**Background**
Small machine builders and workshops need a short powered axis for feeding, dispensing and light drilling. We make motion parts and sell them through dealers, who add their own labels and handle repairs. They ask for a ball screw linear slide with a stepper motor. We expect 1,000 a year.

We have CNC lathes and mills, saws, presses and an assembly bench. Suppliers provide castings, mouldings, grinding, sheet work, extrusions, printing, plating, anodising and standard components.

**Goals**
- Usable stroke 100 mm.
- Payload 20 kg, centred, on a level slide.
- Lasting thrust 376 N either way at the load face; 80 mm/s.
- Return to a position within 0.05 mm, approached from one side.
- One million full strokes at that thrust and payload.
- An overrun ends on solid stops before drive parts collide.
- A dealer can change the motor with hand tools, leaving the carriage in place.

**Constraints**
- At most 300 x 65 x 80 mm without cable, and 2 kg.
- Motor: size 23 face (holes on a 47.14 mm square, pilot 38.1 mm), 8 mm shaft. The customer's driver gives 24 V and 3 A a phase. Cable at least 1.2 m.
- The motor mount also carries the size 17 pattern, four M3 on a 31 mm square, for dealers who fit their own motor and coupling.
- Tooling bolts to four M4 threads on a 30 mm square, and may overhang the end away from the motor.
- The machine's M4 screws come from beneath in two rows 20 mm apart. Their places along the slide vary between customers.
- Customers add limit switches on either side.
- Room for two blank labels.
- Indoors, dry and dusty, 5 to 40 °C, no coolant or chips.
- Machines that mount the slide upright supply their own brake.

The designer's answer:

**What 376 N asks of the screw and motor**

A 5 mm lead at 90% efficiency needs 376 x 0.005 / (2π x 0.9) = 0.33 N m. At 80 mm/s the screw turns at 960 rpm. A full step of a 200-step motor is 0.025 mm, half the permitted position error. A 10 mm lead would halve the speed, but needs 0.66 N m and makes one step equal to the whole 0.05 mm. I take the 5 mm lead and a 1.1 N m, 3 A motor.

If the motor stalls at full holding torque, it pushes with 1.1 x 2π x 0.9 / 0.005 = 1,240 N. That is the overrun case.

The screw is 16 mm in diameter and 13 at the root of its thread, so the thread does not cut into the 12.4 mm collar behind the thrust bearing.

**One rail, sunk under the screw**

Two rails beside the nut, with 20 mm carriages, take 20 + 28 + 20 = 68 mm against 65. Narrower ones would fit, but two rails must also be set parallel. So one 12 mm profile rail lies directly under the screw.

On top of the 24.5 mm high base, the rail would put the motor plate at 83 mm, over the 80 limit. I sink it between the walls of a channel, with its seat 13.5 above the underside. The screw is then 43 high, the load face 59.5 and the motor plate 72.

The guide block is a short one, and thrust at the load face acts 16.5 mm above the screw. That gives 376 x 0.0165 = 6.2 N m of pitch, against a rating of 13.7. The payload adds 196 N on a block rated at 2.84 kN.

**Where the thrust ends**

A bearing bracket between coupling and nut is the usual answer. With two 9 mm bearings, a 3 mm lip, a 3 mm cover and an 8 mm lock nut it adds 32 mm, making 307 against 300. A narrow bearing would fit there, but adds another bored seat to align, and the far end still needs support.

I therefore put all the thrust into the end plate, through one double-row angular-contact bearing, 10 x 19 x 7. Its static safety is 1,400 / (0.76 x 376) = 4.9. A 30 mm bearing with 3 mm of metal above it would raise the plate to 61, above the load face, where overhanging tooling must pass. The plate stops at 56.5.

The outer ring stands 0.2 proud of the plate, so a retainer always clamps it against the lip. A cap and an M4 screw clamp the inner ring to the screw's collar.

The load is worst when it pulls the plate off the base. About the lowest contact, 0.5 mm up, the two M5 screws share 376 x 42.5 / 9.5 = 1.68 kN. At their counterbores 22 mm of width is full thickness, so the stress is 376 x 33 / (22 x 8² / 6) = 53 MPa, and 174 MPa if the motor stalls against the stop at its own end.

**A rigid coupling, because the motor carries the screw's near end**

With no bracket, the motor bearings hold the near end of the screw radially. A flexible coupling would let it wander, so this one is a rigid clamp, 20 x 25 mm.

It must not feed thrust into the motor. It is set so that the rotor sits 0.3 mm off its rear seat, against only the motor's spring washer. Between 5 and 40 °C the aluminium base and steel screw differ by 0.2 m x 11e-6 x 35 = 0.08 mm, which that gap absorbs.

Rigid shafts need alignment. Dowels locate both plates. The nut and the motor pilot each have 0.1 mm of play a side, and are tightened with the carriage at the end that centres them.

**The carriage and its two stops**

The nut block is 60 long. The nut has a 30 mm square flange, sunk in a pocket, because a usual 48 x 40 flange would stand above the 33 mm high block. The guide block's screws lie under the nut and are driven through holes in the load face before the nut goes in.

Towards the motor, the nut's flange meets a brass standoff under the coupling, 1.5 mm before the nut reaches the coupling. At the far end the block meets the bearing retainer. The travel between them is 107.2 mm.

**Shapes that suit 1,000 a year**

- **Base:** extruded 6063-T6, sawn to 200 mm. The die gives the switch slots, the two foot slots and the screw ports; only the rail bed and ends need machining. The section is about 490 mm², or 0.26 kg. In steel it would add 0.5 kg and break the 2 kg limit.
- **Plates and nut block:** 6061-T6, milled from bar. The bearing seat shares a set-up with its plate's dowel holes, and the nut's bore with the block's long faces.
- **Coupling:** 7075-T6, turned and reamed, then slit.
- **Retainer and journal cap:** 42CrMo4, laser cut, and C45, turned. Both are blackened; the aluminium is anodised.
- **Labels:** die-cut PET film.

The screw with its nut, the rail with its guide block, the motor, bearing, standoff and fasteners are bought. The nut has wipers and the guide block has seals against dust; the slide is otherwise open.

**Cable**

One four-core cable, 6 mm thick with 0.5 mm² cores, leaves the underside of the motor through a grommet. About 1.4 m is supplied. Nothing electrical moves with the carriage, so no cable chain is needed.

**Assembly and repair**

1. Press in the dowels, slide in the mounting and rail nuts, and fit the rail and guide block.
2. Set the nut block's shoulder against the guide block and drive its four screws.
3. Pass the screw and nut through the block. Fit the end plate with its bearing and retainer, then the journal cap.
4. Tighten the nut flange with the carriage at the end plate.
5. Fit the coupling, the motor plate with its standoff, and the motor.
6. Close the motor's jaw with a 0.3 mm gauge between coupling and screw shoulder. Remove the gauge, push the coupling home and close the other jaw.
7. Tighten the motor with the carriage at the standoff, then add the labels.

To change a motor, a dealer opens both jaws, removes four M4 screws, and repeats steps 6 and 7 with the new one. The end label must be peeled off to reach the journal screw.

**Check against the brief**

- **Stroke 100 mm:** met, with 3.6 mm spare at each end.
- **Payload 20 kg:** met, 196 N on a guide block rated at 2,840 N.
- **376 N either way:** to be tested. The guide's 6.2 N m is under its 13.7. The end plate's 53 MPa, doubled for its holes, swings by 53 about its mean, under 6061-T6's fatigue strength of 97, but the bearing's 4.9 is for thrust alone, and the bending plate also tilts it. A stall against work at the load face would put 1,240 x 0.0165 = 20.5 N m on the guide block, past its 13.7, so a longer guide block must be fitted before release. Whether the motor still gives 0.33 N m at 80 mm/s on 24 V is to be tested.
- **Return within 0.05 mm:** to be tested. Pushing towards the motor with full thrust bends the end plate by at least 0.036 mm (376 x 33³ / (3 x 69,000 x 1,792)), so it can hold only under a steady load; for a changing one the end plate must be stiffened.
- **One million strokes, 100 km:** to be tested; I estimate 150 km for the guide block. The lives of the screw and end bearing, which make 20 million turns, must still be worked out. Lasting thrust is better applied at screw height.
- **Solid stops:** met for order of contact. A full stall at the motor end pushes about 13 mm below the screw, and 1,240 x 0.013 = 16 N m is too much for the guide block. It also tilts the end plate and may overload its bearing, so the stops must not be used for homing. Even one overrun calls for the longer guide block and a stiffer end plate.
- **Motor change:** met, with 2 and 3 mm hex keys and the 0.3 mm gauge.
- **Size:** met, 275 x 56.4 x 72 mm, of which the cable's grommet takes the last 4 mm of length. **Mass:** met by estimate, about 1.8 kg.
- **Size 23 motor, 24 V and 3 A supply, cable:** met with a 47.14 mm hole square, 38.1 mm pilot, 8 mm shaft and 1.4 m of cable, subject to the torque test above.
- **Size 17 pattern:** met by four 3.4 mm holes on a 31 mm square. The plate does not centre that motor's pilot, and a shaft over 22 mm long would touch the screw.
- **Tooling:** met, on a 30 mm square, with the end plate 3 mm below the load face. The M4 threads in the top run into those in the sides 5 mm down, so screws must be kept short where both are used. The motor end stands 12.5 mm above the load face.
- **Mounting:** met by four M4 nuts that slide in the foot slots; the machine's table must be reachable from below.
- **Switches and labels:** met by a slot for M3 square nuts along each side, and flat places for two 40 x 30 mm labels. The end label covers the turning journal cap with 0.3 mm between them, so it should not be pressed there.
- **Dry, dusty room, 5 to 40 °C:** to be tested for dust.
- **Upright use:** met with the machine's brake. Without current the load runs the screw back.

design.py (build123d, millimetres) builds the pieces and their assembly, and ends with product, the parts list, where each made piece names the folder of its shop programs. Its other words: bodies: what moves as one, the first standing still; joins: how the copies of a body hold; joints: a tree, each at 0 in the pose drawn; stops: copies that meet at the end of a range; couples: gears, screws, belts and cables; cables: drawn only; order: each copy with the way it comes from, and how far; show: about six seconds of the product at work; along: threaded on before the wire is fixed; carries: the load of its use; yearly: how many are made in a year; spec: the ratings, loads, sizes and flows of such a product; drives: what moves each axis; tools: tool points with their payload; unit: two parts of one bought reducer or screw; harnesses: wires and cables with their ends, holds and runs, cut to length. Part 1 of 2:

FILE: design.py
"""Ball screw linear slide, 100 mm nominal stroke: NEMA 23 stepper, 16 x 5 ball screw, MGN12 guide.

Each piece is built with x across the slide, y up and z along it, away from the motor.
A station is a distance along the slide from the motor end of the base.
"""
import math
from functools import cache

from build123d import *


# ISO metric threads and screws
PITCH = {2: 0.4, 2.5: 0.45, 3: 0.5, 4: 0.7, 5: 0.8}
CLEARANCE = {2.5: 2.9, 3: 3.4, 5: 5.8}  # M5 coarse: the extruded ports may stray from the dowels
CAP_HEAD = {2.5: (4.5, 2), 3: (5.5, 2.5), 4: (7, 3), 5: (8.5, 4)}  # ISO 4762: head, key
PLATE_SCREW_L, MOTOR_SCREW_L, RAIL_SCREW_L, CLAMP_SCREW_L, BLOCK_SCREW_L = 20, 12, 8, 10, 6
FLAT_HEAD, FLAT_HEAD_SUNK = 2.24, 0.05  # ISO 10642: head over thread diameter; its top under the face
MOUTH = 0.25  # chamfer of a tapped hole
EDGE = 0.3  # chamfer of outside edges
LEAD_IN = 0.5  # chamfer of the coupling and shaft ends
FLOAT = 0.1  # play a side, within which the screw centres the nut and the motor before they are tightened

AXIS_H = 43  # screw above the underside

# Base extrusion
BASE_L, BASE_W, BASE_H, BASE_R = 200, 42, 24.5, 0.5
CHANNEL_W, FLOOR_H = 28, 14.3
BED_H, BED_W, BED_AT, BED_R = 13.5, 12.06, 23, 4.2  # milled bed that locates the rail
PORT_M, PORT_PITCH, PORT_H = 5, 30, 10
PORT_THREAD = 19
SIDE_SLOT_H, SLOT_GAP = 19, 3.6
SIDE_LIP, SLOT_W, SLOT_D, SLOT_R = 1.2, 6.6, 4.3, 0.4  # a DIN 562 M3 square nut goes in edgewise through the mouth and rolls flat
RAIL_GAP = 5
RAIL_LIP, RAIL_SLOT_DEPTH, RAIL_SLOT_W = 1.8, 6.3, 8.8  # slot 5 profile groove, from the rail's bed
FOOT_PITCH, FOOT_GAP, FOOT_LIP, FOOT_W, FOOT_D = 20, 4.4, 1.8, 7.4, 3.2  # for DIN 562 M4 square nuts
FOOT_NUT_M, FOOT_NUT_W, FOOT_NUT_T, FOOT_NUT_SPAN = 4, 7, 2.2, 150  # two in each slot, shut in by the plates; they slide to the machine's holes
VOID_PITCH, VOID_H, VOID_W, VOID_D, VOID_R = 17, 9, 4.8, 4.4, 1

# Two ISO 2338 dowels locate each plate: pressed into the base, a slip fit in the plate
DOWEL_D, DOWEL_L, DOWEL_IN, DOWEL_PITCH, DOWEL_H = 3, 8, 5, 35, 3
DOWEL_TIGHT, DOWEL_SLIP, DOWEL_SLIP_DEPTH = DOWEL_D - 0.02, DOWEL_D + 0.02, DOWEL_L - DOWEL_IN + 0.5
DOWEL_DRILL, DOWEL_DRILL_PAST = DOWEL_D - 0.2, 0.5

# Plates
PLATE_T, PLATE_R = 8, 1
PLATE_LIFT = 0.2  # keeps the plates off the machine's table
PORT_SINK_D, PORT_SINK = 10, 5.2
MOTOR_PLATE_W, MOTOR_PLATE_H, OPENING_D = 56, 72, 23
NEMA23_PITCH, MOTOR_M = 47.14, 4  # NEMA 23 face
PILOT_D, PILOT_H = 38.1, 1.6  # NEMA 23 pilot
RECESS_D, RECESS_DEPTH = PILOT_D + 2 * FLOAT, 2
NEMA17_PITCH, NEMA17_M, NEMA17_SINK_D, NEMA17_SINK = 31, 3, 6.2, 3.2  # spare holes for a NEMA 17 motor
END_PLATE_W, END_PLATE_H = BASE_W, 56.5
LIP_D = 17
LABEL_L, LABEL_W, LABEL_R, LABEL_T = 40, 30, 2, 0.1
END_LABEL_H, MOTOR_LABEL_AT = 40.5, -35.5

# Stop at the motor end: a hexagon standoff under the coupling, which the nut's flange meets with the wiper 1.5 short of the coupling
STOP_M, STOP_L, STOP_STUD, STOP_AF, STOP_DEPTH = 3, 30, 6, 5.5, 6
STOP_X, STOP_H = 1, AXIS_H - 14.5  # nearly plumb under the screw, so that it hardly yaws the guide block

# Bearings: bore, inner ring, outside, width
END_BEARING = (10, 12.6, 19, 7)  # 3800-2Z, double-row angular contact
MOTOR_BEARING = (8, 12.5, 22, 7)  # 608
RING_GAP = 0.3

# The end bearing takes the thrust both ways, a row of balls for each, with about 0.01 of end play (class C2).
# C0 is 1.4 kN and P0 = 0.76 Fa: its static safety is 4.9 at the rated thrust, 3 at the peak and 1.5 in a stall of 1240 N.
BEARING_W, NIP = END_BEARING[3], 0.2  # the outer ring stands proud by more than its 0.12 tolerance, so that the retainer always clamps it
SEAT_D, SEAT_DEPTH = END_BEARING[2] - 0.01, BEARING_W - NIP  # M7, a light press
RETAINER_W, RETAINER_ABOVE, RETAINER_BELOW, RETAINER_T, RETAINER_R = 32, 6.5, 17, 2.28, 2
RETAINER_BORE, RETAINER_RING_D = 14, 17.6
RETAINER_M, RETAINER_SCREW_L, RETAINER_CIRCLE, RETAINER_ANGLES = 2.5, 8, 24, (12, -65)  # at 0.25 N m the four screws clamp with 1.6 kN
# The inner ring is clamped on the screw's collar by a cap and a screw in the journal: 2.5 kN at 2 N m
END_M, END_SCREW_L, END_THREAD, END_DRILL = 4, 10, 9.5, 12
CAP_T, CAP_HOLE_D, SPIGOT_D, SPIGOT_L, SPIGOT_GAP = 0.9, 5.5, END_BEARING[0] - 0.1, 1.4, 0.3

# Rail and guide block, MGN12C
RAIL_W, RAIL_H, RAIL_PITCH = 12, 8, 25
RAIL_L, RAIL_HOLES, RAIL_AT = 170, 7, 112.5
RAIL_M, RAIL_HOLE_D, RAIL_SINK_D, RAIL_SINK = 3, 3.5, 6, 4.5
TRACK_H, TRACK_X, TRACK_R = 5.6, 6.3, 1.25
GUIDE_W, GUIDE_H, GUIDE_GAP, GUIDE_L = 27, 13, 3, 21.7
GUIDE_ACROSS, GUIDE_ALONG, GUIDE_M, GUIDE_THREAD = 20, 15, 3, 3.5  # MGN12C mounting face
GUIDE_CAP_L, GUIDE_SEAL_T, GUIDE_CAP_STEP, SEAL_SQUEEZE = 5.5, 1, 0.3, 0.15
CAP_SCREW_M, CAP_SCREW_L, CAP_SCREW_PITCH, CAP_SCREW_H = 2, 10, 13, 10.3
GUIDE_BALL_D, GUIDE_BALLS, RETURN_R, KEEPER_D, KEEPER_HOOK = 2.38, 23, 2.4, 0.3, 4

# T-slot nut of the rail screws, slot 5, M3
SLOT_NUT_THREAD = 3  # thread diameter
SLOT_NUT_L = 11.5  # length along the groove
SLOT_NUT_W = 8  # width under the lips
SLOT_NUT_B = 3.7  # thickness under the lips
SLOT_NUT_EDGE = 2.4  # height of the upright sides, above the bevels
SLOT_NUT_NECK = 4.8  # width of the rib that stands in the opening
SLOT_NUT_RIB = 0.8  # height of that rib
SLOT_NUT_END = 4  # from the thread's axis to the near end
SLOT_NUT_BALL = 2  # diameter of the sprung ball
SLOT_NUT_OUT = 0.8  # the ball stands out, pressed in by the groove's floor

# Nut block
BLOCK_L, BLOCK_W, BLOCK_R, BLOCK_AT = 60, 42, 0.5, 42
BLOCK_H = 2 * (AXIS_H - BED_H - GUIDE_H)
EXIT_D, ACCESS_D = 18.5, 6.2
ACCESS_FLOOR = 3  # metal under the heads of the guide block's screws
LOAD_M, LOAD_PITCH, SIDE_LOAD_DROP = 4, 30, 7
TOP_THREAD, TOP_DRILL, SIDE_THREAD, SIDE_DRILL, PAIR_DRILL = 8, 10, 6.5, 8.3, 12
PAIR_PITCH, FLAG_M, FLAG_AT = 16, 5, 5  # the pair nearest the motor takes a switch flag or a cable bracket
FLAG_THREAD, FLAG_DRILL = 5.6, 7
SHOULDER_W, SHOULDER_H, SHOULDER_L = 3, 1.5, 20  # lies on the guide block's reference side, and squares the block to the rail
NUT_D, FLANGE_W, FLANGE_T, FLANGE_R, FLANGE_PROUD = 28, 30, 5, 3, 0.3  # the ball nut's barrel and flange
NUT_BORE_D, NUT_BORE_DEPTH, POCKET_W, POCKET_DEPTH = NUT_D + 2 * FLOAT, 43, FLANGE_W + 4 * FLOAT, FLANGE_T - FLANGE_PROUD
NUT_M, NUT_PITCH, NUT_SCREW_L, NUT_THREAD, NUT_DRILL = 3, 24, 10, 6, 7  # at 1 N m the four screws clamp the flange with 6.7 kN

# Ball screw, 16 x 5, right hand
SCREW_D, LEAD, CREST_W = 16, 5, 1
BALL_D, BALL_CIRCLE_R, GROOVE_R, GROOVE_ANGLE = 3.175, 8.2, 1.7, 68
GROOVE_AT = 26  # a station at which the groove faces +x
DRIVE_D, DRIVE_L = 7.98, 14.5
COLLAR_D, COLLAR_L = 12.4, 2.7  # passes through the retainer, and bears on the inner ring only
JOURNAL_D, JOURNAL_L = END_BEARING[0] - 0.01, BEARING_W - SPIGOT_L - SPIGOT_GAP  # g6: the end plate slides on and off by hand

# Ball nut: the barrel and three circuits of an SFU1605, ordered with a square flange that is bolted into the block's pocket
NUT_L, NUT_HOLE_D = 42, 17
CIRCUITS, CIRCUIT_BALLS, DEFLECTOR_D, CROSSOVER = 3, 16, 12, 36  # crossover: degrees each way
FIRST_DEFLECTOR = 6 * 360 + 30  # degrees along the groove
WIPER_D, WIPER_T, WIPER_GAP, WIPER_SCREW_M, WIPER_SCREW_L = 22, 3.5, 0.25, 2, 2.5

# Coupling
COUPLING_D, COUPLING_L, COUPLING_AT, COUPLING_TURN = 20, 25, 3.5, 16
SLIT_W = 1
CLAMP_M, CLAMP_PITCH, CLAMP_OFFSET, CLAMP_SINK_D, CLAMP_SEAT = 2.5, 13, 6.1, 5, 3

# Motor, NEMA 23
MOTOR_W, MOTOR_CAP_L, STACK_L = 56.4, 11.5, 32
MOTOR_FLANGE_T, MOTOR_FLANGE_R, MOTOR_HOLE_D = 5, 3.5, 5
FLUTE_AT, FLUTE_R, FLUTE_EDGE_R = 18.7, 5.5, 2  # corner flutes that clear the mounting screws
TIE_ACROSS, TIE_UP, TIE_M, TIE_L, TIE_NOTCH_W, TIE_NOTCH = 50, 31, 3, 50, 6.2, 2.7
SHAFT_D, SHAFT_L, SHAFT_FLAT, SHAFT_FLAT_L = 8, 21, 0.5, 15
SHAFT_HOLE_D, HUB_D = 14, 10
YOKE_D, POLES, POLE_W, SHOE_R, POLE_TEETH = 50, 8, 5.5, 18.4, 6
ROTOR_D, ROTOR_TEETH, TOOTH_GAP, TOOTH_DEPTH, AIR_GAP = 33, 50, 1.2, 0.8, 0.15
CUP_L, CUP_GAP, MAGNET_D, MAGNET_T = 15, 1, 29, 3
LINER_T, LINER_RIM, COIL_W, COIL_T, COIL_HEAD, LINK_D = 0.5, 3, 13.6, 4.5, 4, 0.6
FRONT_ROOM, REAR_ROOM, BOSS_D, BOSS_BACK = 6, 9.5, 26, 2
SHAFT_DRAWN = 0.3  # the coupling holds the rotor this far off its rear seat, so that the motor takes no thrust
WAVES, WAVE_H, WAVE_T, WAVE_ID, WAVE_OD = 3, 1.2, 0.3, 17.8, 21.6
CABLE_D, CORE_D = 6, 1.6
OUTLET_Z, OUTLET_D = -49.5, 8  # in the motor's underside
GROMMET_W, GROMMET_L, GROMMET_GRIP = 9, 9.5, 6.5

MOTOR_L = 2 * MOTOR_CAP_L + STACK_L
STACK_MID = -MOTOR_L / 2
FRONT_BEARING_Z = BOSS_BACK - MOTOR_CAP_L
REAR_BEARING_Z = MOTOR_CAP_L - MOTOR_L - BOSS_BACK - MOTOR_BEARING[3]
THREAD_AT = COUPLING_AT + COUPLING_L
BEARING_AT = BASE_L - NIP
THREAD_L = BEARING_AT - COLLAR_L - THREAD_AT
JOURNAL_END = THREAD_L + COLLAR_L + JOURNAL_L
KEEPER_X = TRACK_X - (GUIDE_BALL_D + KEEPER_D) / 2
NUT_AT = BLOCK_AT - FLANGE_PROUD
BLOCK_MID = BLOCK_AT + BLOCK_L / 2
TRAVEL = [STOP_L - NUT_AT, BEARING_AT - RETAINER_T - BLOCK_AT - BLOCK_L]

HANK = [
    [0, 78, 10], [-1, 88, 8], [-8, 97, 5], [-18, 100, 3], [-29, 97, 3], [-39, 92, 5], [-48, 89, 8], [-59, 89, 10],
    [-69, 94, 10], [-74, 103, 7], [-73, 113, 4], [-68, 123, 3], [-61, 132, 3], [-53, 138, 3], [-42, 143, 3], [-32, 143, 3],
    [-22, 138, 3], [-16, 130, 3], [-15, 119, 5], [-17, 109, 7], [-23, 99, 10], [-31, 92, 11], [-41, 88, 13], [-52, 87, 15],
    [-62, 88, 16], [-73, 92, 15], [-81, 98, 12], [-86, 107, 8], [-87, 117, 5], [-84, 127, 3], [-77, 136, 3], [-68, 142, 3],
    [-58, 147, 3], [-47, 149, 3], [-36, 150, 3], [-25, 149, 3], [-15, 145, 4], [-7, 137, 6], [-4, 127, 8], [-4, 117, 10],
    [-8, 106, 12], [-14, 97, 12], [-22, 89, 12], [-31, 85, 11], [-42, 80, 11], [-50, 74, 12], [-57, 69, 18], [-62, 68, 28],
    [-63, 74, 37], [-60, 84, 41], [-56, 94, 39], [-54, 104, 35], [-53, 112, 27], [-54, 115, 17], [-56, 110, 7], [-60, 101, 3],
    [-63, 91, 4], [-66, 81, 7], [-68, 73, 14], [-71, 69, 24], [-73, 72, 34], [-71, 81, 40], [-67, 91, 39], [-63, 98, 32],
    [-63, 103, 23], [-67, 109, 15], [-71, 118, 10], [-69, 129, 9], [-64, 138, 8], [-55, 145, 9], [-45, 150, 10], [-34, 151, 11],
    [-24, 147, 12], [-17, 139, 12], [-14, 129, 13], [-13, 118, 13], [-16, 107, 15], [-20, 98, 16], [-27, 89, 17], [-37, 84, 18],
    [-47, 82, 20], [-58, 84, 22], [-68, 88, 22], [-77, 93, 21], [-84, 102, 19], [-87, 112, 17], [-85, 123, 17], [-81, 133, 18],
    [-74, 141, 20], [-65, 147, 23], [-54, 148, 24], [-43, 147, 24], [-33, 143, 23], [-25, 136, 23], [-18, 127, 23], [-16, 117, 24],
    [-19, 106, 24], [-24, 97, 24], [-31, 89, 25], [-40, 82, 25], [-50, 78, 26], [-61, 78, 27], [-71, 81, 28], [-81, 87, 28],
    [-88, 95, 27], [-90, 105, 27], [-88, 116, 27], [-83, 126, 28], [-75, 133, 29], [-66, 139, 29], [-56, 142, 29], [-45, 143, 30],
    [-34, 140, 30], [-26, 133, 30], [-21, 124, 30], [-21, 113, 29], [-26, 103, 29], [-33, 95, 28], [-42, 89, 28], [-52, 85, 28],
    [-63, 85, 29], [-73, 89, 29], [-81, 97, 27], [-84, 107, 24], [-82, 118, 22], [-77, 127, 21], [-70, 136, 20],
]
CABLE_L, CORE_L = 1400, 50
JACKET_END, JACKET_WAY, CORE_TIPS = [-62, 143, 19], [0.8, 0.6, -0.1], [-17, 165, 15]

LOW = (Align.CENTER, Align.CENTER, Align.MIN)
HIGH = (Align.CENTER, Align.CENTER, Align.MAX)


def corners(a, b):
    return [(i * a / 2, j * b / 2) for i, j in ((-1, -1), (1, -1), (1, 1), (-1, 1))]


def facing(origin, normal):
    return Plane(origin=origin, z_dir=normal).location


PORTS = [(side * PORT_PITCH / 2, PORT_H) for side in (-1, 1)]
MOTOR_HOLES = [(x, AXIS_H + y) for x, y in corners(NEMA23_PITCH, NEMA23_PITCH)]
SPARE_HOLES = [(x, AXIS_H + y) for x, y in corners(NEMA17_PITCH, NEMA17_PITCH)]
DOWELS = [(side * DOWEL_PITCH / 2, DOWEL_H) for side in (-1, 1)]
RETAINER_HOLES = [(side * RETAINER_CIRCLE / 2 * math.cos(a), RETAINER_CIRCLE / 2 * math.sin(a)) for a in map(math.radians, RETAINER_ANGLES) for side in (-1, 1)]
NUT_HOLES = corners(NUT_PITCH, NUT_PITCH)
RAIL_STATIONS = [RAIL_AT + (k - (RAIL_HOLES - 1) / 2) * RAIL_PITCH for k in range(RAIL_HOLES)]
CAP_SCREWS = [(side * CAP_SCREW_PITCH / 2, CAP_SCREW_H) for side in (-1, 1)]
CLAMP_Z = [(COUPLING_L + side * CLAMP_PITCH) / 2 for side in (-1, 1)]
ACCESS_HOLES = [(x, BLOCK_L / 2 + z) for x, z in corners(GUIDE_ACROSS, GUIDE_ALONG)]
TOP_HOLES = [(x, BLOCK_L / 2 + z) for x, z in corners(LOAD_PITCH, LOAD_PITCH)]
SIDE_HOLES = [(BLOCK_H / 2 - SIDE_LOAD_DROP, (BLOCK_L + side * LOAD_PITCH) / 2) for side in (-1, 1)]
PAIR_HOLES = [(side * PAIR_PITCH / 2, BLOCK_L / 2) for side in (-1, 1)]
FLAG_HOLES = [(side * PAIR_PITCH / 2, FLAG_AT) for side in (-1, 1)]
# Each deflector stands over a crest of the screw, a turn and a third after the last
DEFLECTORS = [Pos(0, 0, GROOVE_AT - NUT_AT + LEAD * (turn / 360 + 0.5)) * Rot(0, 0, turn % 360)
              for turn in (FIRST_DEFLECTOR + k * (360 + 360 / CIRCUITS) for k in range(CIRCUITS))]
WIPER_Z = [0, NUT_L - WIPER_T]


@cache
def tapped(size, thread, drill=0):
    """The room of a tapped hole under z = 0: mouth, thread and the drilled end."""
    with BuildPart(mode=Mode.PRIVATE) as room:
        Cylinder(size / 2, thread, align=HIGH)
        Cone(size / 2, size / 2 + MOUTH, MOUTH, align=HIGH)
        if drill:
            Cylinder((size - PITCH[size]) / 2, drill, align=HIGH)
    return room.part


@cache
def dowel_hole(diameter, depth, past=0):
    """The room of a reamed hole under z = 0: mouth, seat and the drilled end."""
    with BuildPart(mode=Mode.PRIVATE) as room:
        Cylinder(diameter / 2, depth, align=HIGH)
        Cone(diameter / 2, diameter / 2 + MOUTH, MOUTH, align=HIGH)
        if past:
            Cylinder(DOWEL_DRILL / 2, depth + past, align=HIGH)
    return room.part


def sink_d(size):
    """The mouth of the countersink for an ISO 10642 screw."""
    return FLAT_HEAD * size + 2 * FLAT_HEAD_SUNK


def rim(part, diameter, z):
    """The round edges of that diameter at that height."""
    return [e for e in part.edges().filter_by(GeomType.CIRCLE) if abs(2 * e.radius - diameter) < 1e-3 and abs(e.arc_center.Z - z) < 1e-3]


# ---------------------------------------------------------------- made pieces

def base_section():
    with BuildSketch(mode=Mode.PRIVATE) as section:
        Rectangle(BASE_W, BASE_H, align=(Align.CENTER, Align.MIN))
        with Locations((0, FLOOR_H)):
            Rectangle(CHANNEL_W, BASE_H, align=(Align.CENTER, Align.MIN), mode=Mode.SUBTRACT)
        fillet(section.vertices(), BASE_R)
        for side in (-1, 1):  # side slots, for limit switches
            with Locations((side * BASE_W / 2, SIDE_SLOT_H)):
                Rectangle(2 * SIDE_LIP, SLOT_GAP, mode=Mode.SUBTRACT)
            with Locations((side * (BASE_W / 2 - SIDE_LIP - SLOT_D / 2), SIDE_SLOT_H)):
                RectangleRounded(SLOT_D, SLOT_W, SLOT_R, mode=Mode.SUBTRACT)
        with Locations((0, BED_H)):  # rail slot
            Rectangle(RAIL_GAP, 2 * RAIL_LIP, mode=Mode.SUBTRACT)
        with Locations((0, BED_H - RAIL_LIP)):
            RectangleRounded(RAIL_SLOT_W, RAIL_SLOT_DEPTH - RAIL_LIP, SLOT_R, align=(Align.CENTER, Align.MAX), mode=Mode.SUBTRACT)
        with GridLocations(FOOT_PITCH, 0, 2, 1):  # mounting slots
            Rectangle(FOOT_GAP, 2 * FOOT_LIP, mode=Mode.SUBTRACT)
            with Locations((0, FOOT_LIP + FOOT_D / 2)):
                RectangleRounded(FOOT_W, FOOT_D, SLOT_R, mode=Mode.SUBTRACT)
        lips = [v for v in section.vertices() if sum(e.distance_to(v) < 1e-6 for e in section.edges().filter_by(GeomType.LINE)) == 2]
        fillet(lips, SLOT_R)
        with Locations(*PORTS):
            Circle((PORT_M - PITCH[PORT_M]) / 2, mode=Mode.SUBTRACT)
        with Locations((0, VOID_H)), GridLocations(VOID_PITCH, 0, 2, 1):
            RectangleRounded(VOID_W, VOID_D, VOID_R, mode=Mode.SUBTRACT)
    return section.sketch


def make_base():
    section = base_section()
    end_holes = [(PORTS, tapped(PORT_M, PORT_THREAD)), (DOWELS, dowel_hole(DOWEL_TIGHT, DOWEL_IN))]
    with BuildPart() as base:
        extrude(section, amount=BASE_L, dir=(0, 0, 1))
        with BuildSketch(Plane(origin=(0, FLOOR_H, BED_AT), x_dir=(0, 0, 1), z_dir=(0, 1, 0))):
            RectangleRounded(BASE_L, BED_W, BED_R, align=(Align.MIN, Align.CENTER))
        extrude(amount=BED_H - FLOOR_H, mode=Mode.SUBTRACT)
        for places, hole in end_holes:
            with Locations(*[facing((x, y, z), (0, 0, way)) for x, y in places for z, way in ((0, -1), (BASE_L, 1))]):
                add(hole, mode=Mode.SUBTRACT)
    return base.part


def make_motor_plate():
    """The motor sits on z = 0, the base on z = PLATE_T."""
    dowel_seat = dowel_hole(DOWEL_SLIP, DOWEL_SLIP_DEPTH, DOWEL_DRILL_PAST)
    with BuildPart() as plate:
        with BuildSketch(), Locations((0, PLATE_LIFT)):
            RectangleRounded(MOTOR_PLATE_W, MOTOR_PLATE_H - PLATE_LIFT, PLATE_R, align=(Align.CENTER, Align.MIN))
        extrude(amount=PLATE_T)
        chamfer(plate.edges().filter_by(Plane.XY), EDGE)
        with Locations((0, AXIS_H)):
            Hole(OPENING_D / 2)
            Cylinder(RECESS_D / 2, RECESS_DEPTH, align=LOW, mode=Mode.SUBTRACT)
        chamfer(rim(plate, RECESS_D, 0) + rim(plate, OPENING_D, PLATE_T), EDGE)
        with Locations(*[facing((x, y, 0), (0, 0, -1)) for x, y in PORTS]):
            CounterBoreHole(CLEARANCE[PORT_M] / 2, PORT_SINK_D / 2, PORT_SINK)
        with Locations(*[facing((x, y, 0), (0, 0, -1)) for x, y in MOTOR_HOLES]):
            CounterSinkHole(MOTOR_M / 2, MOTOR_M / 2 + MOUTH, counter_sink_angle=90)
        with Locations(*[(x, y, PLATE_T) for x, y in SPARE_HOLES]):
            CounterBoreHole(CLEARANCE[NEMA17_M] / 2, NEMA17_SINK_D / 2, NEMA17_SINK)
        with Locations((STOP_X, STOP_H, PLATE_T)):
            CounterSinkHole(STOP_M / 2, STOP_M / 2 + MOUTH, counter_sink_angle=90)
        with Locations(*[(x, y, PLATE_T) for x, y in DOWELS]):
            add(dowel_seat, mode=Mode.SUBTRACT)
    return plate.part


def make_end_plate():
    """The base sits on z = 0, and the bearing goes in from there."""
    dowel_seat = dowel_hole(DOWEL_SLIP, DOWEL_SLIP_DEPTH, DOWEL_DRILL_PAST)
    with BuildPart() as plate:
        with BuildSketch(), Locations((0, PLATE_LIFT)):
            RectangleRounded(END_PLATE_W, END_PLATE_H - PLATE_LIFT, PLATE_R, align=(Align.CENTER, Align.MIN))
        extrude(amount=PLATE_T)
        chamfer(plate.edges().filter_by(Plane.XY), EDGE)
        with Locations((0, AXIS_H)):
            Hole(LIP_D / 2)
            Cylinder(SEAT_D / 2, SEAT_DEPTH, align=LOW, mode=Mode.SUBTRACT)
        chamfer(rim(plate, SEAT_D, 0) + rim(plate, LIP_D, PLATE_T), EDGE)
        with Locations(*[facing((x, AXIS_H + y, 0), (0, 0, -1)) for x, y in RETAINER_HOLES]):
            CounterSinkHole(RETAINER_M / 2, RETAINER_M / 2 + MOUTH, counter_sink_angle=90)
        with Locations(*[facing((x, y, 0), (0, 0, -1)) for x, y in DOWELS]):
            add(dowel_seat, mode=Mode.SUBTRACT)
        with Locations(*[(x, y, PLATE_T) for x, y in PORTS]):
            CounterBoreHole(CLEARANCE[PORT_M] / 2, PORT_SINK_D / 2, PORT_SINK)
    return plate.part


def make_bearing_retainer():
    """A closed plate that lies with z = 0 on the bearing's outer ring, screwed above and below the axis. Its other face is the far stop."""
    with BuildPart() as retainer:
        with BuildSketch() as outline:
            with Locations((0, RETAINER_ABOVE)):
                Rectangle(RETAINER_W, RETAINER_ABOVE + RETAINER_BELOW, align=(Align.CENTER, Align.MAX))
            Circle(RETAINER_RING_D / 2)
            fillet(outline.vertices(), RETAINER_R)
            Circle(RETAINER_BORE / 2, mode=Mode.SUBTRACT)
        extrude(amount=RETAINER_T)
        with Locations(*[(x, y, RETAINER_T) for x, y in RETAINER_HOLES]):
            CounterSinkHole(CLEARANCE[RETAINER_M] / 2, sink_d(RETAINER_M) / 2, counter_sink_angle=90)
    return retainer.part


def make_journal_cap():
    """It lies with z = 0 on the bearing's inner ring, and its spigot stops short of the journal."""
    with BuildPart() as cap:
        Cylinder(COLLAR_D / 2, CAP_T, align=LOW)
        Cylinder(SPIGOT_D / 2, SPIGOT_L, align=HIGH)
        chamfer(rim(cap, SPIGOT_D, -SPIGOT_L), EDGE)
        with Locations((0, 0, CAP_T)):
            CounterSinkHole(CAP_HOLE_D / 2, sink_d(END_M) / 2, counter_sink_angle=90)
    return cap.part


def make_nut_block():
    """The origin is on the screw's axis, in the face toward the motor."""
    top_hole, nut_hole = tapped(LOAD_M, TOP_THREAD, TOP_DRILL), tapped(NUT_M, NUT_THREAD, NUT_DRILL)
    side_holes = [(SIDE_HOLES, tapped(LOAD_M, SIDE_THREAD, SIDE_DRILL)),
                  (PAIR_HOLES, tapped(LOAD_M, SIDE_THREAD, PAIR_DRILL)),
                  (FLAG_HOLES, tapped(FLAG_M, FLAG_THREAD, FLAG_DRILL))]
    with BuildPart() as block:
        with BuildSketch() as outline:
            Rectangle(BLOCK_W, BLOCK_H)
            fillet(outline.vertices().group_by(Axis.Y)[-1], BLOCK_R)
        extrude(amount=BLOCK_L)
        chamfer(block.edges().filter_by(Plane.XY) + block.edges().filter_by(Axis.Z).group_by(Axis.Y)[0], EDGE)
        with Locations((GUIDE_W / 2, -BLOCK_H / 2, BLOCK_L / 2)):
            Box(SHOULDER_W, SHOULDER_H, SHOULDER_L, align=(Align.MIN, Align.MAX, Align.CENTER))
        chamfer(block.faces().sort_by(Axis.Y)[0].edges(), EDGE)
        Hole(EXIT_D / 2)
        with BuildSketch():
            RectangleRounded(POCKET_W, POCKET_W, FLANGE_R)
        extrude(amount=POCKET_DEPTH, mode=Mode.SUBTRACT)
        Cylinder(NUT_BORE_D / 2, NUT_BORE_DEPTH, align=LOW, mode=Mode.SUBTRACT)
        mouth = block.faces().sort_by(Axis.Z)[0].inner_wires()[0].edges()
        chamfer(list(mouth) + rim(block, NUT_BORE_D, POCKET_DEPTH) + rim(block, EXIT_D, BLOCK_L), EDGE)
        with Locations(*[facing((x, y, POCKET_DEPTH), (0, 0, -1)) for x, y in NUT_HOLES]):
            add(nut_hole, mode=Mode.SUBTRACT)
        with Locations(*[facing((x, BLOCK_H / 2, z), (0, 1, 0)) for x, z in ACCESS_HOLES]):
            CounterBoreHole(CLEARANCE[GUIDE_M] / 2, ACCESS_D / 2, BLOCK_H - ACCESS_FLOOR)
        with Locations(*[facing((x, BLOCK_H / 2, z), (0, 1, 0)) for x, z in TOP_HOLES]):
            add(top_hole, mode=Mode.SUBTRACT)
        for places, hole in side_holes:
            with Locations(*[facing((side * BLOCK_W / 2, y, z), (side, 0, 0)) for side in (-1, 1) for y, z in places]):
                add(hole, mode=Mode.SUBTRACT)
    return block.part


def make_coupling():
    """Slit along +y; the cross slit parts the +x half into a jaw for each shaft."""
    with BuildPart() as coupling:
        Cylinder(COUPLING_D / 2, COUPLING_L, align=LOW)
        Hole(SHAFT_D / 2)
        chamfer(coupling.edges().filter_by(GeomType.CIRCLE), LEAD_IN)
        Box(SLIT_W, COUPLING_D, COUPLING_L, align=(Align.CENTER, Align.MIN, Align.MIN), mode=Mode.SUBTRACT)
        with Locations((0, 0, COUPLING_L / 2)):
            Box(COUPLING_D, 2 * COUPLING_D, SLIT_W, align=(Align.MIN, Align.CENTER, Align.CENTER), mode=Mode.SUBTRACT)
        with Locations(*[facing((0, CLAMP_OFFSET, z), (1, 0, 0)) for z in CLAMP_Z]):
            Cylinder(CLAMP_M / 2, COUPLING_D, align=HIGH, mode=Mode.SUBTRACT)
            Cylinder(CLEARANCE[CLAMP_M] / 2, COUPLING_D, align=LOW, mode=Mode.SUBTRACT)
            with Locations((0, 0, CLAMP_SEAT)):
                Cylinder(CLAMP_SINK_D / 2, COUPLING_D, align=LOW, mode=Mode.SUBTRACT)
    return coupling.part


def make_label():
    with BuildPart() as label:
        with BuildSketch():
            RectangleRounded(LABEL_L, LABEL_W, LABEL_R)
        extrude(amount=LABEL_T)
    return label.part


# ---------------------------------------------------------------- ball screw and nut, bought as a unit

def groove_turn(section):
    """One turn of a thread groove, from +x at z = 0; the section's x is the radius."""
    return Solid.sweep(Plane.XZ * section.face(), Wire([Edge.make_helix(LEAD, LEAD, BALL_CIRCLE_R)]), is_frenet=True)


def make_ball_screw():
    """The thread starts at z = 0; the drive journal lies below."""
    flank_r = BALL_CIRCLE_R - GROOVE_R * math.cos(math.radians(GROOVE_ANGLE))
    flank_z = GROOVE_R * math.sin(math.radians(GROOVE_ANGLE))
    mouth_z = flank_z + ((LEAD - CREST_W) / 2 - flank_z) * (BALL_CIRCLE_R - flank_r) / (SCREW_D / 2 - flank_r)
    with BuildSketch() as section:
        with BuildLine():
            ThreePointArc((flank_r, -flank_z), (BALL_CIRCLE_R - GROOVE_R, 0), (flank_r, flank_z))
            Polyline((flank_r, flank_z), (BALL_CIRCLE_R, mouth_z), (BALL_CIRCLE_R, -mouth_z), (flank_r, -flank_z))
        make_face()
    turn = groove_turn(section.sketch)
    shoulder, end_hole = THREAD_L + COLLAR_L, tapped(END_M, END_THREAD, END_DRILL)
    with BuildPart() as screw:
        Cylinder(SCREW_D / 2, THREAD_L, rotation=(0, 0, -90), align=LOW)
        chamfer(screw.edges().filter_by(GeomType.CIRCLE), 2 * EDGE)
        for k in range(-1, int(THREAD_L / LEAD) + 2):
            with Locations((0, 0, GROOVE_AT - THREAD_AT + k * LEAD)):
                add(turn, clean=False, mode=Mode.SUBTRACT)
        Cylinder(DRIVE_D / 2, DRIVE_L, align=HIGH)
        with Locations((0, 0, THREAD_L)):
            Cylinder(COLLAR_D / 2, COLLAR_L, align=LOW)
        with Locations((0, 0, shoulder)):
            Cylinder(JOURNAL_D / 2, JOURNAL_L - EDGE, align=LOW)
        with Locations((0, 0, JOURNAL_END)):  # shallow lead-in for the bearing
            Cone(JOURNAL_D / 2, JOURNAL_D / 2 - EDGE / 3, EDGE, align=HIGH)
            add(end_hole, mode=Mode.SUBTRACT)
        chamfer(rim(screw, DRIVE_D, -DRIVE_L), LEAD_IN)
    return screw.part


def make_ball_nut():
    with BuildSketch() as section:
        with Locations((BALL_CIRCLE_R, 0)):
            Circle(GROOVE_R)
    turn = groove_turn(section.sketch)
    with BuildPart() as nut:
        with Locations((0, 0, FLANGE_T)):
            Cylinder(NUT_D / 2, NUT_L - FLANGE_T, align=LOW)
        chamfer(rim(nut, NUT_D, NUT_L), LEAD_IN)
        with BuildSketch():
            RectangleRounded(FLANGE_W, FLANGE_W, FLANGE_R)
            with Locations(*NUT_HOLES):
                Circle(CLEARANCE[NUT_M] / 2, mode=Mode.SUBTRACT)
        extrude(amount=FLANGE_T)
        Cylinder(NUT_HOLE_D / 2, NUT_L, rotation=(0, 0, 90), align=LOW, mode=Mode.SUBTRACT)
        with Locations(*[(0, 0, z) for z in WIPER_Z]):
            Cylinder(WIPER_D / 2, WIPER_T, align=LOW, mode=Mode.SUBTRACT)
            with Locations(facing((0, NUT_D / 2, WIPER_T / 2), (0, 1, 0))):
                Hole(WIPER_SCREW_M / 2, NUT_D - WIPER_D)
        for k in range(-1, int(NUT_L / LEAD)):
            with Locations((0, 0, (GROOVE_AT - NUT_AT) % LEAD + k * LEAD)):
                add(turn, clean=False, mode=Mode.SUBTRACT)
        with Locations(*[place * Rot(0, 90, 0) for place in DEFLECTORS]):
            Cylinder(DEFLECTOR_D / 2, NUT_D, align=LOW, mode=Mode.SUBTRACT)
    return nut.part


def circuit_point(angle):
    """A ball's middle, -180 to 180 degrees from its deflector, which lifts it back over the crest."""
    phase = max(-1, min(1, angle / CROSSOVER)) * math.pi / 2
    radius = BALL_CIRCLE_R + BALL_D / 2 * math.cos(phase)
    z = LEAD * (angle / 360 - math.sin(phase) / 2)
    return Vector(radius * math.cos(math.radians(angle)), radius * math.sin(math.radians(angle)), z)


def make_nut_balls():
    way = Edge.make_spline([circuit_point(a) for a in range(-180, 181, 12)])
    with BuildPart() as balls:
        with Locations(*[way @ (k / CIRCUIT_BALLS) for k in range(CIRCUIT_BALLS)]):
            Sphere(BALL_D / 2)
    return balls.part


def make_deflector():
    """A plug in the nut's wall, with an S-shaped channel on its inner face."""
    way = [circuit_point(a) for a in range(-72, 73, 12)]
    with BuildPart() as plug:
        with BuildSketch():
            Circle(NUT_D / 2 - EDGE)
            Circle(NUT_HOLE_D / 2, mode=Mode.SUBTRACT)
        extrude(amount=DEFLECTOR_D, both=True)
        Cylinder(DEFLECTOR_D / 2, NUT_D, rotation=(0, 90, 0), align=LOW, mode=Mode.INTERSECT)
        with BuildSketch(Plane.YZ):
            for a, b in zip(way, way[1:]):
                SlotCenterPoint(((a.Y + b.Y) / 2, (a.Z + b.Z) / 2), (b.Y, b.Z), 2 * GROOVE_R)
        extrude(amount=circuit_point(0).X + GROOVE_R, mode=Mode.SUBTRACT)
    return plug.part


def make_wiper():
    with BuildPart() as wiper:
        Cylinder(WIPER_D / 2, WIPER_T, align=LOW)
        Hole(SCREW_D / 2 + WIPER_GAP)
    return wiper.part


# ---------------------------------------------------------------- profile rail and guide block, bought as a unit

def rail_section(play=0):
    with BuildSketch(mode=Mode.PRIVATE) as section:
        Rectangle(RAIL_W + 2 * play, RAIL_H + play, align=(Align.CENTER, Align.MIN))
        chamfer(section.vertices(), EDGE)
    return section.sketch


def make_rail():
    outline = rail_section()
    with BuildPart() as rail:
        with BuildSketch():
            add(outline)
            with Locations((-TRACK_X, TRACK_H), (TRACK_X, TRACK_H)):
                Circle(TRACK_R, mode=Mode.SUBTRACT)
                Rectangle(2 * TRACK_R + 3 * KEEPER_D, 2 * KEEPER_D, mode=Mode.SUBTRACT)  # room for the retaining wire
        extrude(amount=RAIL_L / 2, both=True)
        with Locations(*[facing((0, RAIL_H, s - RAIL_AT), (0, 1, 0)) for s in RAIL_STATIONS]):
            CounterBoreHole(RAIL_HOLE_D / 2, RAIL_SINK_D / 2, RAIL_SINK)
    return rail.part


def guide_section(step, play):
    """The guide block seen along the rail, smaller by step, with its holes for the cap screws."""
    room = rail_section(play)
    with BuildSketch(mode=Mode.PRIVATE) as section:
        with Locations((0, GUIDE_GAP)):
            Rectangle(GUIDE_W - 2 * step, GUIDE_H - GUIDE_GAP - step, align=(Align.CENTER, Align.MIN))
        chamfer(section.vertices(), EDGE)
        add(room, mode=Mode.SUBTRACT)
        with Locations(*CAP_SCREWS):
            Circle(CAP_SCREW_M / 2, mode=Mode.SUBTRACT)
    return section.sketch


def make_guide_block():
    section = guide_section(0, 0.5)
    with BuildPart() as guide:
        with BuildSketch():
            add(section)
            with Locations(*[(side * x, TRACK_H) for side in (-1, 1) for x in (TRACK_X, TRACK_X + 2 * RETURN_R)]):
                Circle(TRACK_R, mode=Mode.SUBTRACT)
        extrude(amount=GUIDE_L / 2, both=True)
        with Locations(*[facing((x, GUIDE_H, z), (0, 1, 0)) for x, z in corners(GUIDE_ACROSS, GUIDE_ALONG)]):
            Hole(GUIDE_M / 2, GUIDE_THREAD)
    return guide.part


def make_guide_cap():
    section = guide_section(GUIDE_CAP_STEP, 0.3)
    with BuildPart() as cap:
        extrude(section, amount=GUIDE_CAP_L, dir=(0, 0, 1))
        with Locations(*[(side * (TRACK_X + RETURN_R), TRACK_H) for side in (-1, 1)]):
            Torus(RETURN_R, TRACK_R, rotation=(90, 0, -90), mode=Mode.SUBTRACT)
        with Locations((0, TRACK_H, GUIDE_CAP_L)):  # beds of the wires' hooks
            Box(2 * (KEEPER_X + KEEPER_HOOK), KEEPER_D, KEEPER_D, align=HIGH, mode=Mode.SUBTRACT)
    return cap.part


def make_guide_seal():
    """Its lip presses on the rail."""
    section = guide_section(GUIDE_CAP_STEP, -SEAL_SQUEEZE)
    with BuildPart() as seal:
        extrude(section, amount=GUIDE_SEAL_T, dir=(0, 0, 1))
    return seal.part


def make_guide_balls():
    way = SlotCenterToCenter(GUIDE_L, 2 * RETURN_R).wire()
    with BuildPart() as balls:
        with Locations(*[(p.Y, 0, p.X) for p in (way @ (k / GUIDE_BALLS) for k in range(GUIDE_BALLS))]):
            Sphere(GUIDE_BALL_D / 2)
    return balls.part


def make_retaining_wire():
    """It lies along the balls, and its ends hook into the faces of the end caps."""
    end = GUIDE_L / 2 + GUIDE_CAP_L - KEEPER_D / 2
    with BuildPart() as wire:
        with BuildLine() as path:
            FilletPolyline((KEEPER_HOOK, 0, -end), (0, 0, -end), (0, 0, end), (KEEPER_HOOK, 0, end), radius=KEEPER_D)
        with BuildSketch(Plane(origin=(KEEPER_HOOK, 0, -end), z_dir=(1, 0, 0))):
            Circle(KEEPER_D / 2)
        sweep(path=path.wire())
    return wire.part


# ---------------------------------------------------------------- stepper motor, bought as a unit; its face is z = 0

def motor_section(tie_hole):
    with BuildSketch(mode=Mode.PRIVATE) as section:
        Rectangle(MOTOR_W, 2 * FLUTE_AT)
        Rectangle(2 * FLUTE_AT, MOTOR_W)
        by_distance = section.vertices().sort_by_distance((0, 0, 0))
        fillet(by_distance[4:], FLUTE_EDGE_R)
        fillet(section.vertices().sort_by_distance((0, 0, 0))[:4], FLUTE_R)
        with Locations(*corners(TIE_ACROSS, TIE_UP)):
            Circle(tie_hole / 2, mode=Mode.SUBTRACT)
    return section.sketch


def make_front_cap():
    section = motor_section(CLEARANCE[TIE_M])
    with BuildPart() as cap:
        extrude(section, amount=MOTOR_CAP_L, dir=(0, 0, -1))
        with BuildSketch():
            RectangleRounded(MOTOR_W, MOTOR_W, MOTOR_FLANGE_R)
            with Locations(*corners(NEMA23_PITCH, NEMA23_PITCH)):
                Circle(MOTOR_HOLE_D / 2, mode=Mode.SUBTRACT)
            with Locations(*corners(TIE_ACROSS, TIE_UP)):
                Circle(CLEARANCE[TIE_M] / 2, mode=Mode.SUBTRACT)
        extrude(amount=-MOTOR_FLANGE_T)
        with BuildSketch():  # notches for the heads of the tie screws
            with Locations(*corners(MOTOR_W, TIE_UP)):
                SlotCenterToCenter(MOTOR_W - TIE_ACROSS, TIE_NOTCH_W)
        extrude(amount=-TIE_NOTCH, mode=Mode.SUBTRACT)
        Cylinder(PILOT_D / 2, PILOT_H, align=LOW)
        chamfer(rim(cap, PILOT_D, PILOT_H), EDGE)
        with Locations((0, 0, -MOTOR_CAP_L)):
            Cylinder(YOKE_D / 2, FRONT_ROOM, align=LOW, mode=Mode.SUBTRACT)
        with Locations((0, 0, FRONT_BEARING_Z)):
            Cylinder(BOSS_D / 2, FRONT_ROOM, align=LOW)
            Cylinder(MOTOR_BEARING[2] / 2, MOTOR_BEARING[3] + SHAFT_DRAWN + WAVE_H, align=LOW, mode=Mode.SUBTRACT)
        Hole(SHAFT_HOLE_D / 2)
    return cap.part


def make_rear_cap():
    section = motor_section(TIE_M)
    with BuildPart() as cap:
        extrude(Pos(0, 0, -MOTOR_L) * section, amount=MOTOR_CAP_L, dir=(0, 0, 1))
        chamfer(cap.faces().sort_by(Axis.Z)[0].outer_wire().edges(), LEAD_IN)
        with Locations((0, 0, MOTOR_CAP_L - MOTOR_L)):
            Cylinder(YOKE_D / 2, REAR_ROOM, align=HIGH, mode=Mode.SUBTRACT)
        with Locations((0, 0, REAR_BEARING_Z + MOTOR_BEARING[3])):
            Cylinder(BOSS_D / 2, REAR_ROOM - BOSS_BACK, align=HIGH)
            Cylinder(MOTOR_BEARING[2] / 2, MOTOR_BEARING[3], align=HIGH, mode=Mode.SUBTRACT)
            Hole(SHAFT_HOLE_D / 2, MOTOR_CAP_L)
        with Locations(facing((0, -MOTOR_W / 2, OUTLET_Z), (0, -1, 0))):
            Hole(OUTLET_D / 2, MOTOR_W - YOKE_D)
    return cap.part


def make_stator():
    """About the middle of the stack: a yoke and eight toothed poles."""
    section, bore_r, tooth = motor_section(CLEARANCE[TIE_M]), ROTOR_D / 2 + AIR_GAP, 360 / ROTOR_TEETH
    with BuildPart() as stator:
        with BuildSketch():
            add(section)
            Circle(YOKE_D / 2, mode=Mode.SUBTRACT)
            Circle(SHOE_R)
            with PolarLocations(bore_r, POLES):
                Rectangle(YOKE_D / 2 + 1 - bore_r, POLE_W, align=(Align.MIN, Align.CENTER))
            Circle(bore_r, mode=Mode.SUBTRACT)
            with PolarLocations(SHOE_R, POLES, start_angle=180 / POLES):
                Rectangle(POLE_W, 1.5 * TOOTH_GAP, mode=Mode.SUBTRACT)
            for k in range(1, POLE_TEETH):
                with PolarLocations(bore_r, POLES, start_angle=(k - POLE_TEETH / 2) * tooth):
                    Rectangle(2 * TOOTH_DEPTH, TOOTH_GAP, mode=Mode.SUBTRACT)
        extrude(amount=STACK_L / 2, both=True)
    return stator.part


def make_insulator():
    """One of two halves that line the poles, from the middle of the stack."""
    with BuildPart() as liner:
        with BuildSketch():
            Circle(YOKE_D / 2)
            Circle(YOKE_D / 2 - LINER_T, mode=Mode.SUBTRACT)
            with PolarLocations(SHOE_R, POLES):
                Rectangle(LINER_T, COIL_W, align=(Align.MIN, Align.CENTER))
        extrude(amount=STACK_L / 2 + LINER_RIM)
        with PolarLocations(SHOE_R, POLES):
            Box(YOKE_D / 2 - SHOE_R - LINER_T / 2, POLE_W + 2 * LINER_T, STACK_L / 2 + LINER_T, align=(Align.MIN, Align.CENTER, Align.MIN))
            Box(YOKE_D / 2, POLE_W, STACK_L / 2, align=LOW, mode=Mode.SUBTRACT)
        split(bisect_by=Plane.XY.offset(LINER_T))
    return liner.part


def make_phase_winding():
    """The coils on every second pole, linked in series at one end of the stack."""
    link_r, link_z = SHOE_R - LINK_D, STACK_L / 2 + COIL_HEAD - LINER_T
    with BuildPart() as winding:
        for place in PolarLocations(SHOE_R + LINER_T, POLES // 2):
            pole = Plane(place * Plane.YZ.location)
            with BuildSketch(pole):
                RectangleRounded(COIL_W, STACK_L + 2 * COIL_HEAD, COIL_HEAD)
                Rectangle(POLE_W + 2 * LINER_T, STACK_L + 2 * LINER_T, mode=Mode.SUBTRACT)
            extrude(amount=COIL_T)
            with BuildSketch(pole), Locations((0, link_z)):
                Rectangle(2 * LINK_D, 1.4 * LINK_D)
            extrude(amount=-LINER_T - 2 * LINK_D)
        with BuildSketch(Plane.XZ), Locations((link_r, link_z)):
            Circle(LINK_D / 2)
        revolve(axis=Axis.Z, revolution_arc=360 - 720 / POLES)
    return winding.part


def make_motor_shaft():
    with BuildPart() as shaft:
        with Locations((0, 0, REAR_BEARING_Z)):
            Cylinder(SHAFT_D / 2, SHAFT_L - REAR_BEARING_Z, align=LOW)
        chamfer(shaft.edges().filter_by(GeomType.CIRCLE), LEAD_IN)
        with Locations((0, 0, STACK_MID)):
            Cylinder(HUB_D / 2, STACK_L + 2 * BOSS_BACK)
        with Locations((0, SHAFT_D / 2, SHAFT_L)):
            Box(SHAFT_D, 2 * SHAFT_FLAT, SHAFT_FLAT_L, align=HIGH, mode=Mode.SUBTRACT)
    return shaft.part


def make_rotor_cup():
    """One of two, from the middle of the stack."""
    with BuildPart() as cup:
        with BuildSketch(Plane.XY.offset(CUP_GAP / 2)):
            Circle(ROTOR_D / 2)
            with PolarLocations(ROTOR_D / 2, ROTOR_TEETH):
                Rectangle(2 * TOOTH_DEPTH, TOOTH_GAP, mode=Mode.SUBTRACT)
            Circle(HUB_D / 2, mode=Mode.SUBTRACT)
        extrude(amount=CUP_L)
        Cylinder(MAGNET_D / 2, MAGNET_T, mode=Mode.SUBTRACT)
    return cup.part


def make_magnet():
    with BuildPart() as magnet:
        Cylinder(MAGNET_D / 2, MAGNET_T)
        Hole(HUB_D / 2)
    return magnet.part


def make_wave_washer():
    """At its working height, where it presses on the front bearing with 30 N."""
    wave, turns = (WAVE_H - WAVE_T) / 2, [math.radians(a) for a in range(0, 360, 10)]
    rims = [Edge.make_spline([(d / 2 * math.cos(a), d / 2 * math.sin(a), wave + wave * math.cos(WAVES * a)) for a in turns], periodic=True)
            for d in (WAVE_ID, WAVE_OD)]
    with BuildPart() as washer:
        extrude(Face.make_surface_from_curves(*rims), amount=WAVE_T, dir=(0, 0, 1))
    return washer.part

def make_grommet():
    """An elbow on the +x face that grips the cable and leads it to the rear."""
    with BuildPart() as grommet:
        with Locations(((MOTOR_W + GROMMET_W) / 2, 0, OUTLET_Z - GROMMET_L)):
            Box(GROMMET_W, GROMMET_W + 2, GROMMET_L + GROMMET_W / 2, align=LOW)
            fillet(grommet.edges().filter_by(Axis.Z).group_by(Axis.X)[-1], CABLE_D / 2)
            Cylinder(CABLE_D / 2, GROMMET_L, align=LOW, mode=Mode.SUBTRACT)
        with Locations(facing((YOKE_D / 2, 0, OUTLET_Z), (1, 0, 0))):
            Cylinder(OUTLET_D / 2, (MOTOR_W - YOKE_D) / 2, align=LOW)
            Cylinder(CABLE_D / 2 + 0.2, (MOTOR_W - YOKE_D) / 2 + GROMMET_W - 1, align=LOW, mode=Mode.SUBTRACT)
    return grommet.part


def make_motor_leads():
    """The cable's end in the grommet, and its four cores to the first and last coil of each phase."""
    coil_r, coil_z, apart = SHOE_R + LINER_T + COIL_T / 2, -MOTOR_CAP_L - STACK_L - COIL_HEAD, 0.6 * CORE_D
    cable_x, jacket_z = (MOTOR_W + GROMMET_W) / 2, OUTLET_Z - GROMMET_L + GROMMET_GRIP
    with BuildPart() as leads:
        with Locations((cable_x, 0, jacket_z)):
            Cylinder(CABLE_D / 2, GROMMET_GRIP, align=HIGH)
        for pole, side, level in ((0, -1, 1), (1, -1, -1), (1, 1, 1), (2, 1, -1)):
            x, y, z = cable_x + level * apart, side * apart, OUTLET_Z + level * apart
            way = [Vector(x, y, jacket_z), Vector(x, y, z), Vector(coil_r, y, z)]
            way += [Vector(coil_r, 0, z).rotate(Axis.Z, side * k * 180 / POLES) for k in range(1, 2 * pole + 1)]
            way.append(Vector(way[-1].X, way[-1].Y, coil_z))
            with BuildLine() as path:
                FilletPolyline(*way, radius=apart)
            with BuildSketch(Plane(origin=way[0])):
                Circle(CORE_D / 2)
            sweep(path=path.wire())
    return leads.part


# ---------------------------------------------------------------- standard parts

def make_inner_ring(bore, ring, outside, width):
    with BuildPart() as inner:
        Cylinder(ring / 2, width, align=LOW)
        Hole(bore / 2)
    return inner.part


def make_outer_ring(bore, ring, outside, width):
    with BuildPart() as outer:
        Cylinder(outside / 2, width, align=LOW)
        chamfer(outer.edges().filter_by(GeomType.CIRCLE), EDGE)
        Hole(ring / 2 + RING_GAP)
    return outer.part


def make_cap_screw(size, length):
    """ISO 4762."""
    head, key = CAP_HEAD[size]
    with BuildPart() as screw:
        Cylinder(head / 2, size, align=LOW)
        Cylinder(size / 2, length, align=HIGH)
        chamfer(rim(screw, head, size) + rim(screw, size, -length), size / 10)
        with BuildSketch(Plane.XY.offset(size)):
            RegularPolygon(key / 2, 6, major_radius=False)
        extrude(amount=-0.55 * size, mode=Mode.SUBTRACT)
    return screw.part


def make_button_screw(size, length, head=5.7, height=1.65, key=2):
    """ISO 7380."""
    with BuildPart() as screw:
        with BuildSketch(Plane.XZ):
            with BuildLine():
                Polyline((0.6 * key, height), (0, height), (0, 0), (head / 2, 0), (head / 2, 0.15 * height))
                RadiusArc((0.6 * key, height), (head / 2, 0.15 * height), 0.6 * head)
            make_face()
        revolve(axis=Axis.Z)
        Cylinder(size / 2, length, align=HIGH)
        chamfer(rim(screw, size, -length), size / 10)
        with BuildSketch(Plane.XY.offset(height)):
            RegularPolygon(key / 2, 6, major_radius=False)
        extrude(amount=-0.6 * height, mode=Mode.SUBTRACT)
    return screw.part


def make_pan_screw(size, length, head):
    """ISO 7045."""
    height = 0.8 * size
    with BuildPart() as screw:
        Cylinder(head / 2, height, align=LOW)
        fillet(rim(screw, head, height), height / 2)
        Cylinder(size / 2, length, align=HIGH)
        with Locations(Pos(0, 0, height), Pos(0, 0, height) * Rot(0, 0, 90)):
            Box(size, size / 4, height, mode=Mode.SUBTRACT)
    return screw.part


def make_set_screw(size, length):
    """ISO 4026."""
    with BuildPart() as screw:
        Cylinder(size / 2, length, align=HIGH)
        chamfer(rim(screw, size, -length), 0.12 * size)
        with BuildSketch():
            RegularPolygon(size / 4, 6, major_radius=False)
        extrude(amount=-0.4 * length, mode=Mode.SUBTRACT)
    return screw.part


def make_flat_screw(size, length, key):
    """ISO 10642."""
    head = FLAT_HEAD * size
    height = (head - size) / 2
    with BuildPart() as screw:
        Cone(size / 2, head / 2, height, align=HIGH)
        Cylinder(size / 2, length, align=HIGH)
        chamfer(rim(screw, size, -length), size / 10)
        with BuildSketch():
            RegularPolygon(key / 2, 6, major_radius=False)
        extrude(amount=-0.7 * height, mode=Mode.SUBTRACT)
    return screw.part


def make_dowel():
    with BuildPart() as dowel:
        Cylinder(DOWEL_D / 2, DOWEL_L, align=LOW)
        chamfer(dowel.edges().filter_by(GeomType.CIRCLE), EDGE)
    return dowel.part


def make_stop_post():
    undercut = 1.5 * PITCH[STOP_M]
    with BuildPart() as post:
        Cylinder(0.59 * STOP_AF, STOP_L, align=LOW)
        chamfer(post.edges().filter_by(GeomType.CIRCLE), 0.08 * STOP_AF)  # turned ends, which cut the hexagon's corners
        with BuildSketch():
            RegularPolygon(STOP_AF / 2, 6, major_radius=False, rotation=30)
        extrude(amount=STOP_L, mode=Mode.INTERSECT)
        with Locations((0, 0, STOP_L)):
            Cylinder(STOP_M / 2, STOP_DEPTH, align=HIGH, mode=Mode.SUBTRACT)
        Cylinder(STOP_M / 2 - 0.65 * PITCH[STOP_M], undercut, align=HIGH)
        with Locations((0, 0, -undercut)):
            Cylinder(STOP_M / 2, STOP_STUD - undercut, align=HIGH)
        chamfer(rim(post, STOP_M, -STOP_STUD), EDGE)
    return post.part


def make_mounting_nut():
    """DIN 562."""
    with BuildPart() as nut:
        Box(FOOT_NUT_W, FOOT_NUT_W, FOOT_NUT_T, align=LOW)
        Hole(FOOT_NUT_M / 2)
    return nut.part


def make_slot_nut_nut():
    low = SLOT_NUT_W / 2 - (SLOT_NUT_B - SLOT_NUT_EDGE)  # half the width of the underside, between 45 degree bevels
    with BuildPart() as nut:
        with BuildSketch(Plane.YZ.offset(-SLOT_NUT_END)):
            with BuildLine():
                Polyline((-SLOT_NUT_W / 2, 0), (-SLOT_NUT_W / 2, -SLOT_NUT_EDGE), (-low, -SLOT_NUT_B), (low, -SLOT_NUT_B), (SLOT_NUT_W / 2, -SLOT_NUT_EDGE), (SLOT_NUT_W / 2, 0),
                         (SLOT_NUT_NECK / 2, 0), (SLOT_NUT_NECK / 2, SLOT_NUT_RIB), (-SLOT_NUT_NECK / 2, SLOT_NUT_RIB), (-SLOT_NUT_NECK / 2, 0), close=True)
            make_face()
        extrude(amount=SLOT_NUT_L)
        with Locations((SLOT_NUT_L - SLOT_NUT_END - SLOT_NUT_BALL / 2 - 0.6, 0, SLOT_NUT_BALL / 2 - SLOT_NUT_B - SLOT_NUT_OUT)):
            Sphere(SLOT_NUT_BALL / 2)  # the sprung ball, which presses on the groove's floor
        Cylinder(SLOT_NUT_THREAD / 2, 4 * SLOT_NUT_B, mode=Mode.SUBTRACT)
    return nut.part


# ---------------------------------------------------------------- places; the slide runs along -y

def spot(station, x=0, up=AXIS_H):
    return [x, -station, up]


def along(station, x=0, up=AXIS_H):
    return Location(spot(station, x, up), (90, 0, 0))


MOTOR = along(-PLATE_T)
STACK = MOTOR * Pos(0, 0, STACK_MID)
ROTOR = MOTOR * Pos(0, 0, SHAFT_DRAWN)
BLOCK = along(BLOCK_AT)
NUT = along(NUT_AT)
GUIDE = along(BLOCK_MID, up=BED_H)
RETAINER = along(BEARING_AT) * Rot(0, 180, 0)
TURNED = Rot(0, 0, COUPLING_TURN)
COUPLING = along(COUPLING_AT) * TURNED
BOTH_WAYS = [Rot(0, 0, 0), Rot(0, 180, 0)]

if __name__ == "__main__":
    label, winding, insulator, rotor_cup = make_label(), make_phase_winding(), make_insulator(), make_rotor_cup()
    nut_balls, deflector, wiper = make_nut_balls(), make_deflector(), make_wiper()
    guide_cap, guide_seal, guide_balls, retaining_wire = make_guide_cap(), make_guide_seal(), make_guide_balls(), make_retaining_wire()
    motor_inner, motor_outer = make_inner_ring(*MOTOR_BEARING), make_outer_ring(*MOTOR_BEARING)
    plate_screw, motor_screw = make_cap_screw(PORT_M, PLATE_SCREW_L), make_cap_screw(MOTOR_M, MOTOR_SCREW_L)
    rail_screw, clamp_screw = make_cap_screw(RAIL_M, RAIL_SCREW_L), make_cap_screw(CLAMP_M, CLAMP_SCREW_L)
    tie_screw, guide_cap_screw = make_pan_screw(TIE_M, TIE_L, 5.6), make_pan_screw(CAP_SCREW_M, CAP_SCREW_L, 4)
    wiper_screw, retainer_screw = make_set_screw(WIPER_SCREW_M, WIPER_SCREW_L), make_flat_screw(RETAINER_M, RETAINER_SCREW_L, 1.5)
    block_screw, flange_screw = make_button_screw(GUIDE_M, BLOCK_SCREW_L), make_button_screw(NUT_M, NUT_SCREW_L)
    slot_nut, mounting_nut, dowel = make_slot_nut_nut(), make_mounting_nut(), make_dowel()
    assembly = Compound(children=[
        along(0, up=0) * make_base(),  # Base-1
        along(-PLATE_T, up=0) * make_motor_plate(),  # Motor plate-1
        along(BASE_L, up=0) * make_end_plate(),  # End plate-1
        BLOCK * make_nut_block(),  # Nut block-1
        COUPLING * make_coupling(),  # Coupling-1
        along(BASE_L + PLATE_T, up=END_LABEL_H) * label,  # Label-1
        Location(spot(MOTOR_LABEL_AT, up=AXIS_H + MOTOR_W / 2), (0, 0, 90)) * label,  # Label-2
        along(RAIL_AT, up=BED_H) * make_rail(),  # Rail-1
        GUIDE * make_guide_block(),  # Guide block-1
        *[GUIDE * way * Pos(0, 0, GUIDE_L / 2) * guide_cap for way in BOTH_WAYS],  # Guide end cap
        *[GUIDE * way * Pos(0, 0, GUIDE_L / 2 + GUIDE_CAP_L) * guide_seal for way in BOTH_WAYS],  # Guide seal
        *[GUIDE * way * Pos(x, y, GUIDE_L / 2 + GUIDE_CAP_L + GUIDE_SEAL_T) * guide_cap_screw for way in BOTH_WAYS for x, y in CAP_SCREWS],  # Guide cap screw
        *[GUIDE * way * Pos(TRACK_X + RETURN_R, TRACK_H) * guide_balls for way in BOTH_WAYS],  # Guide balls
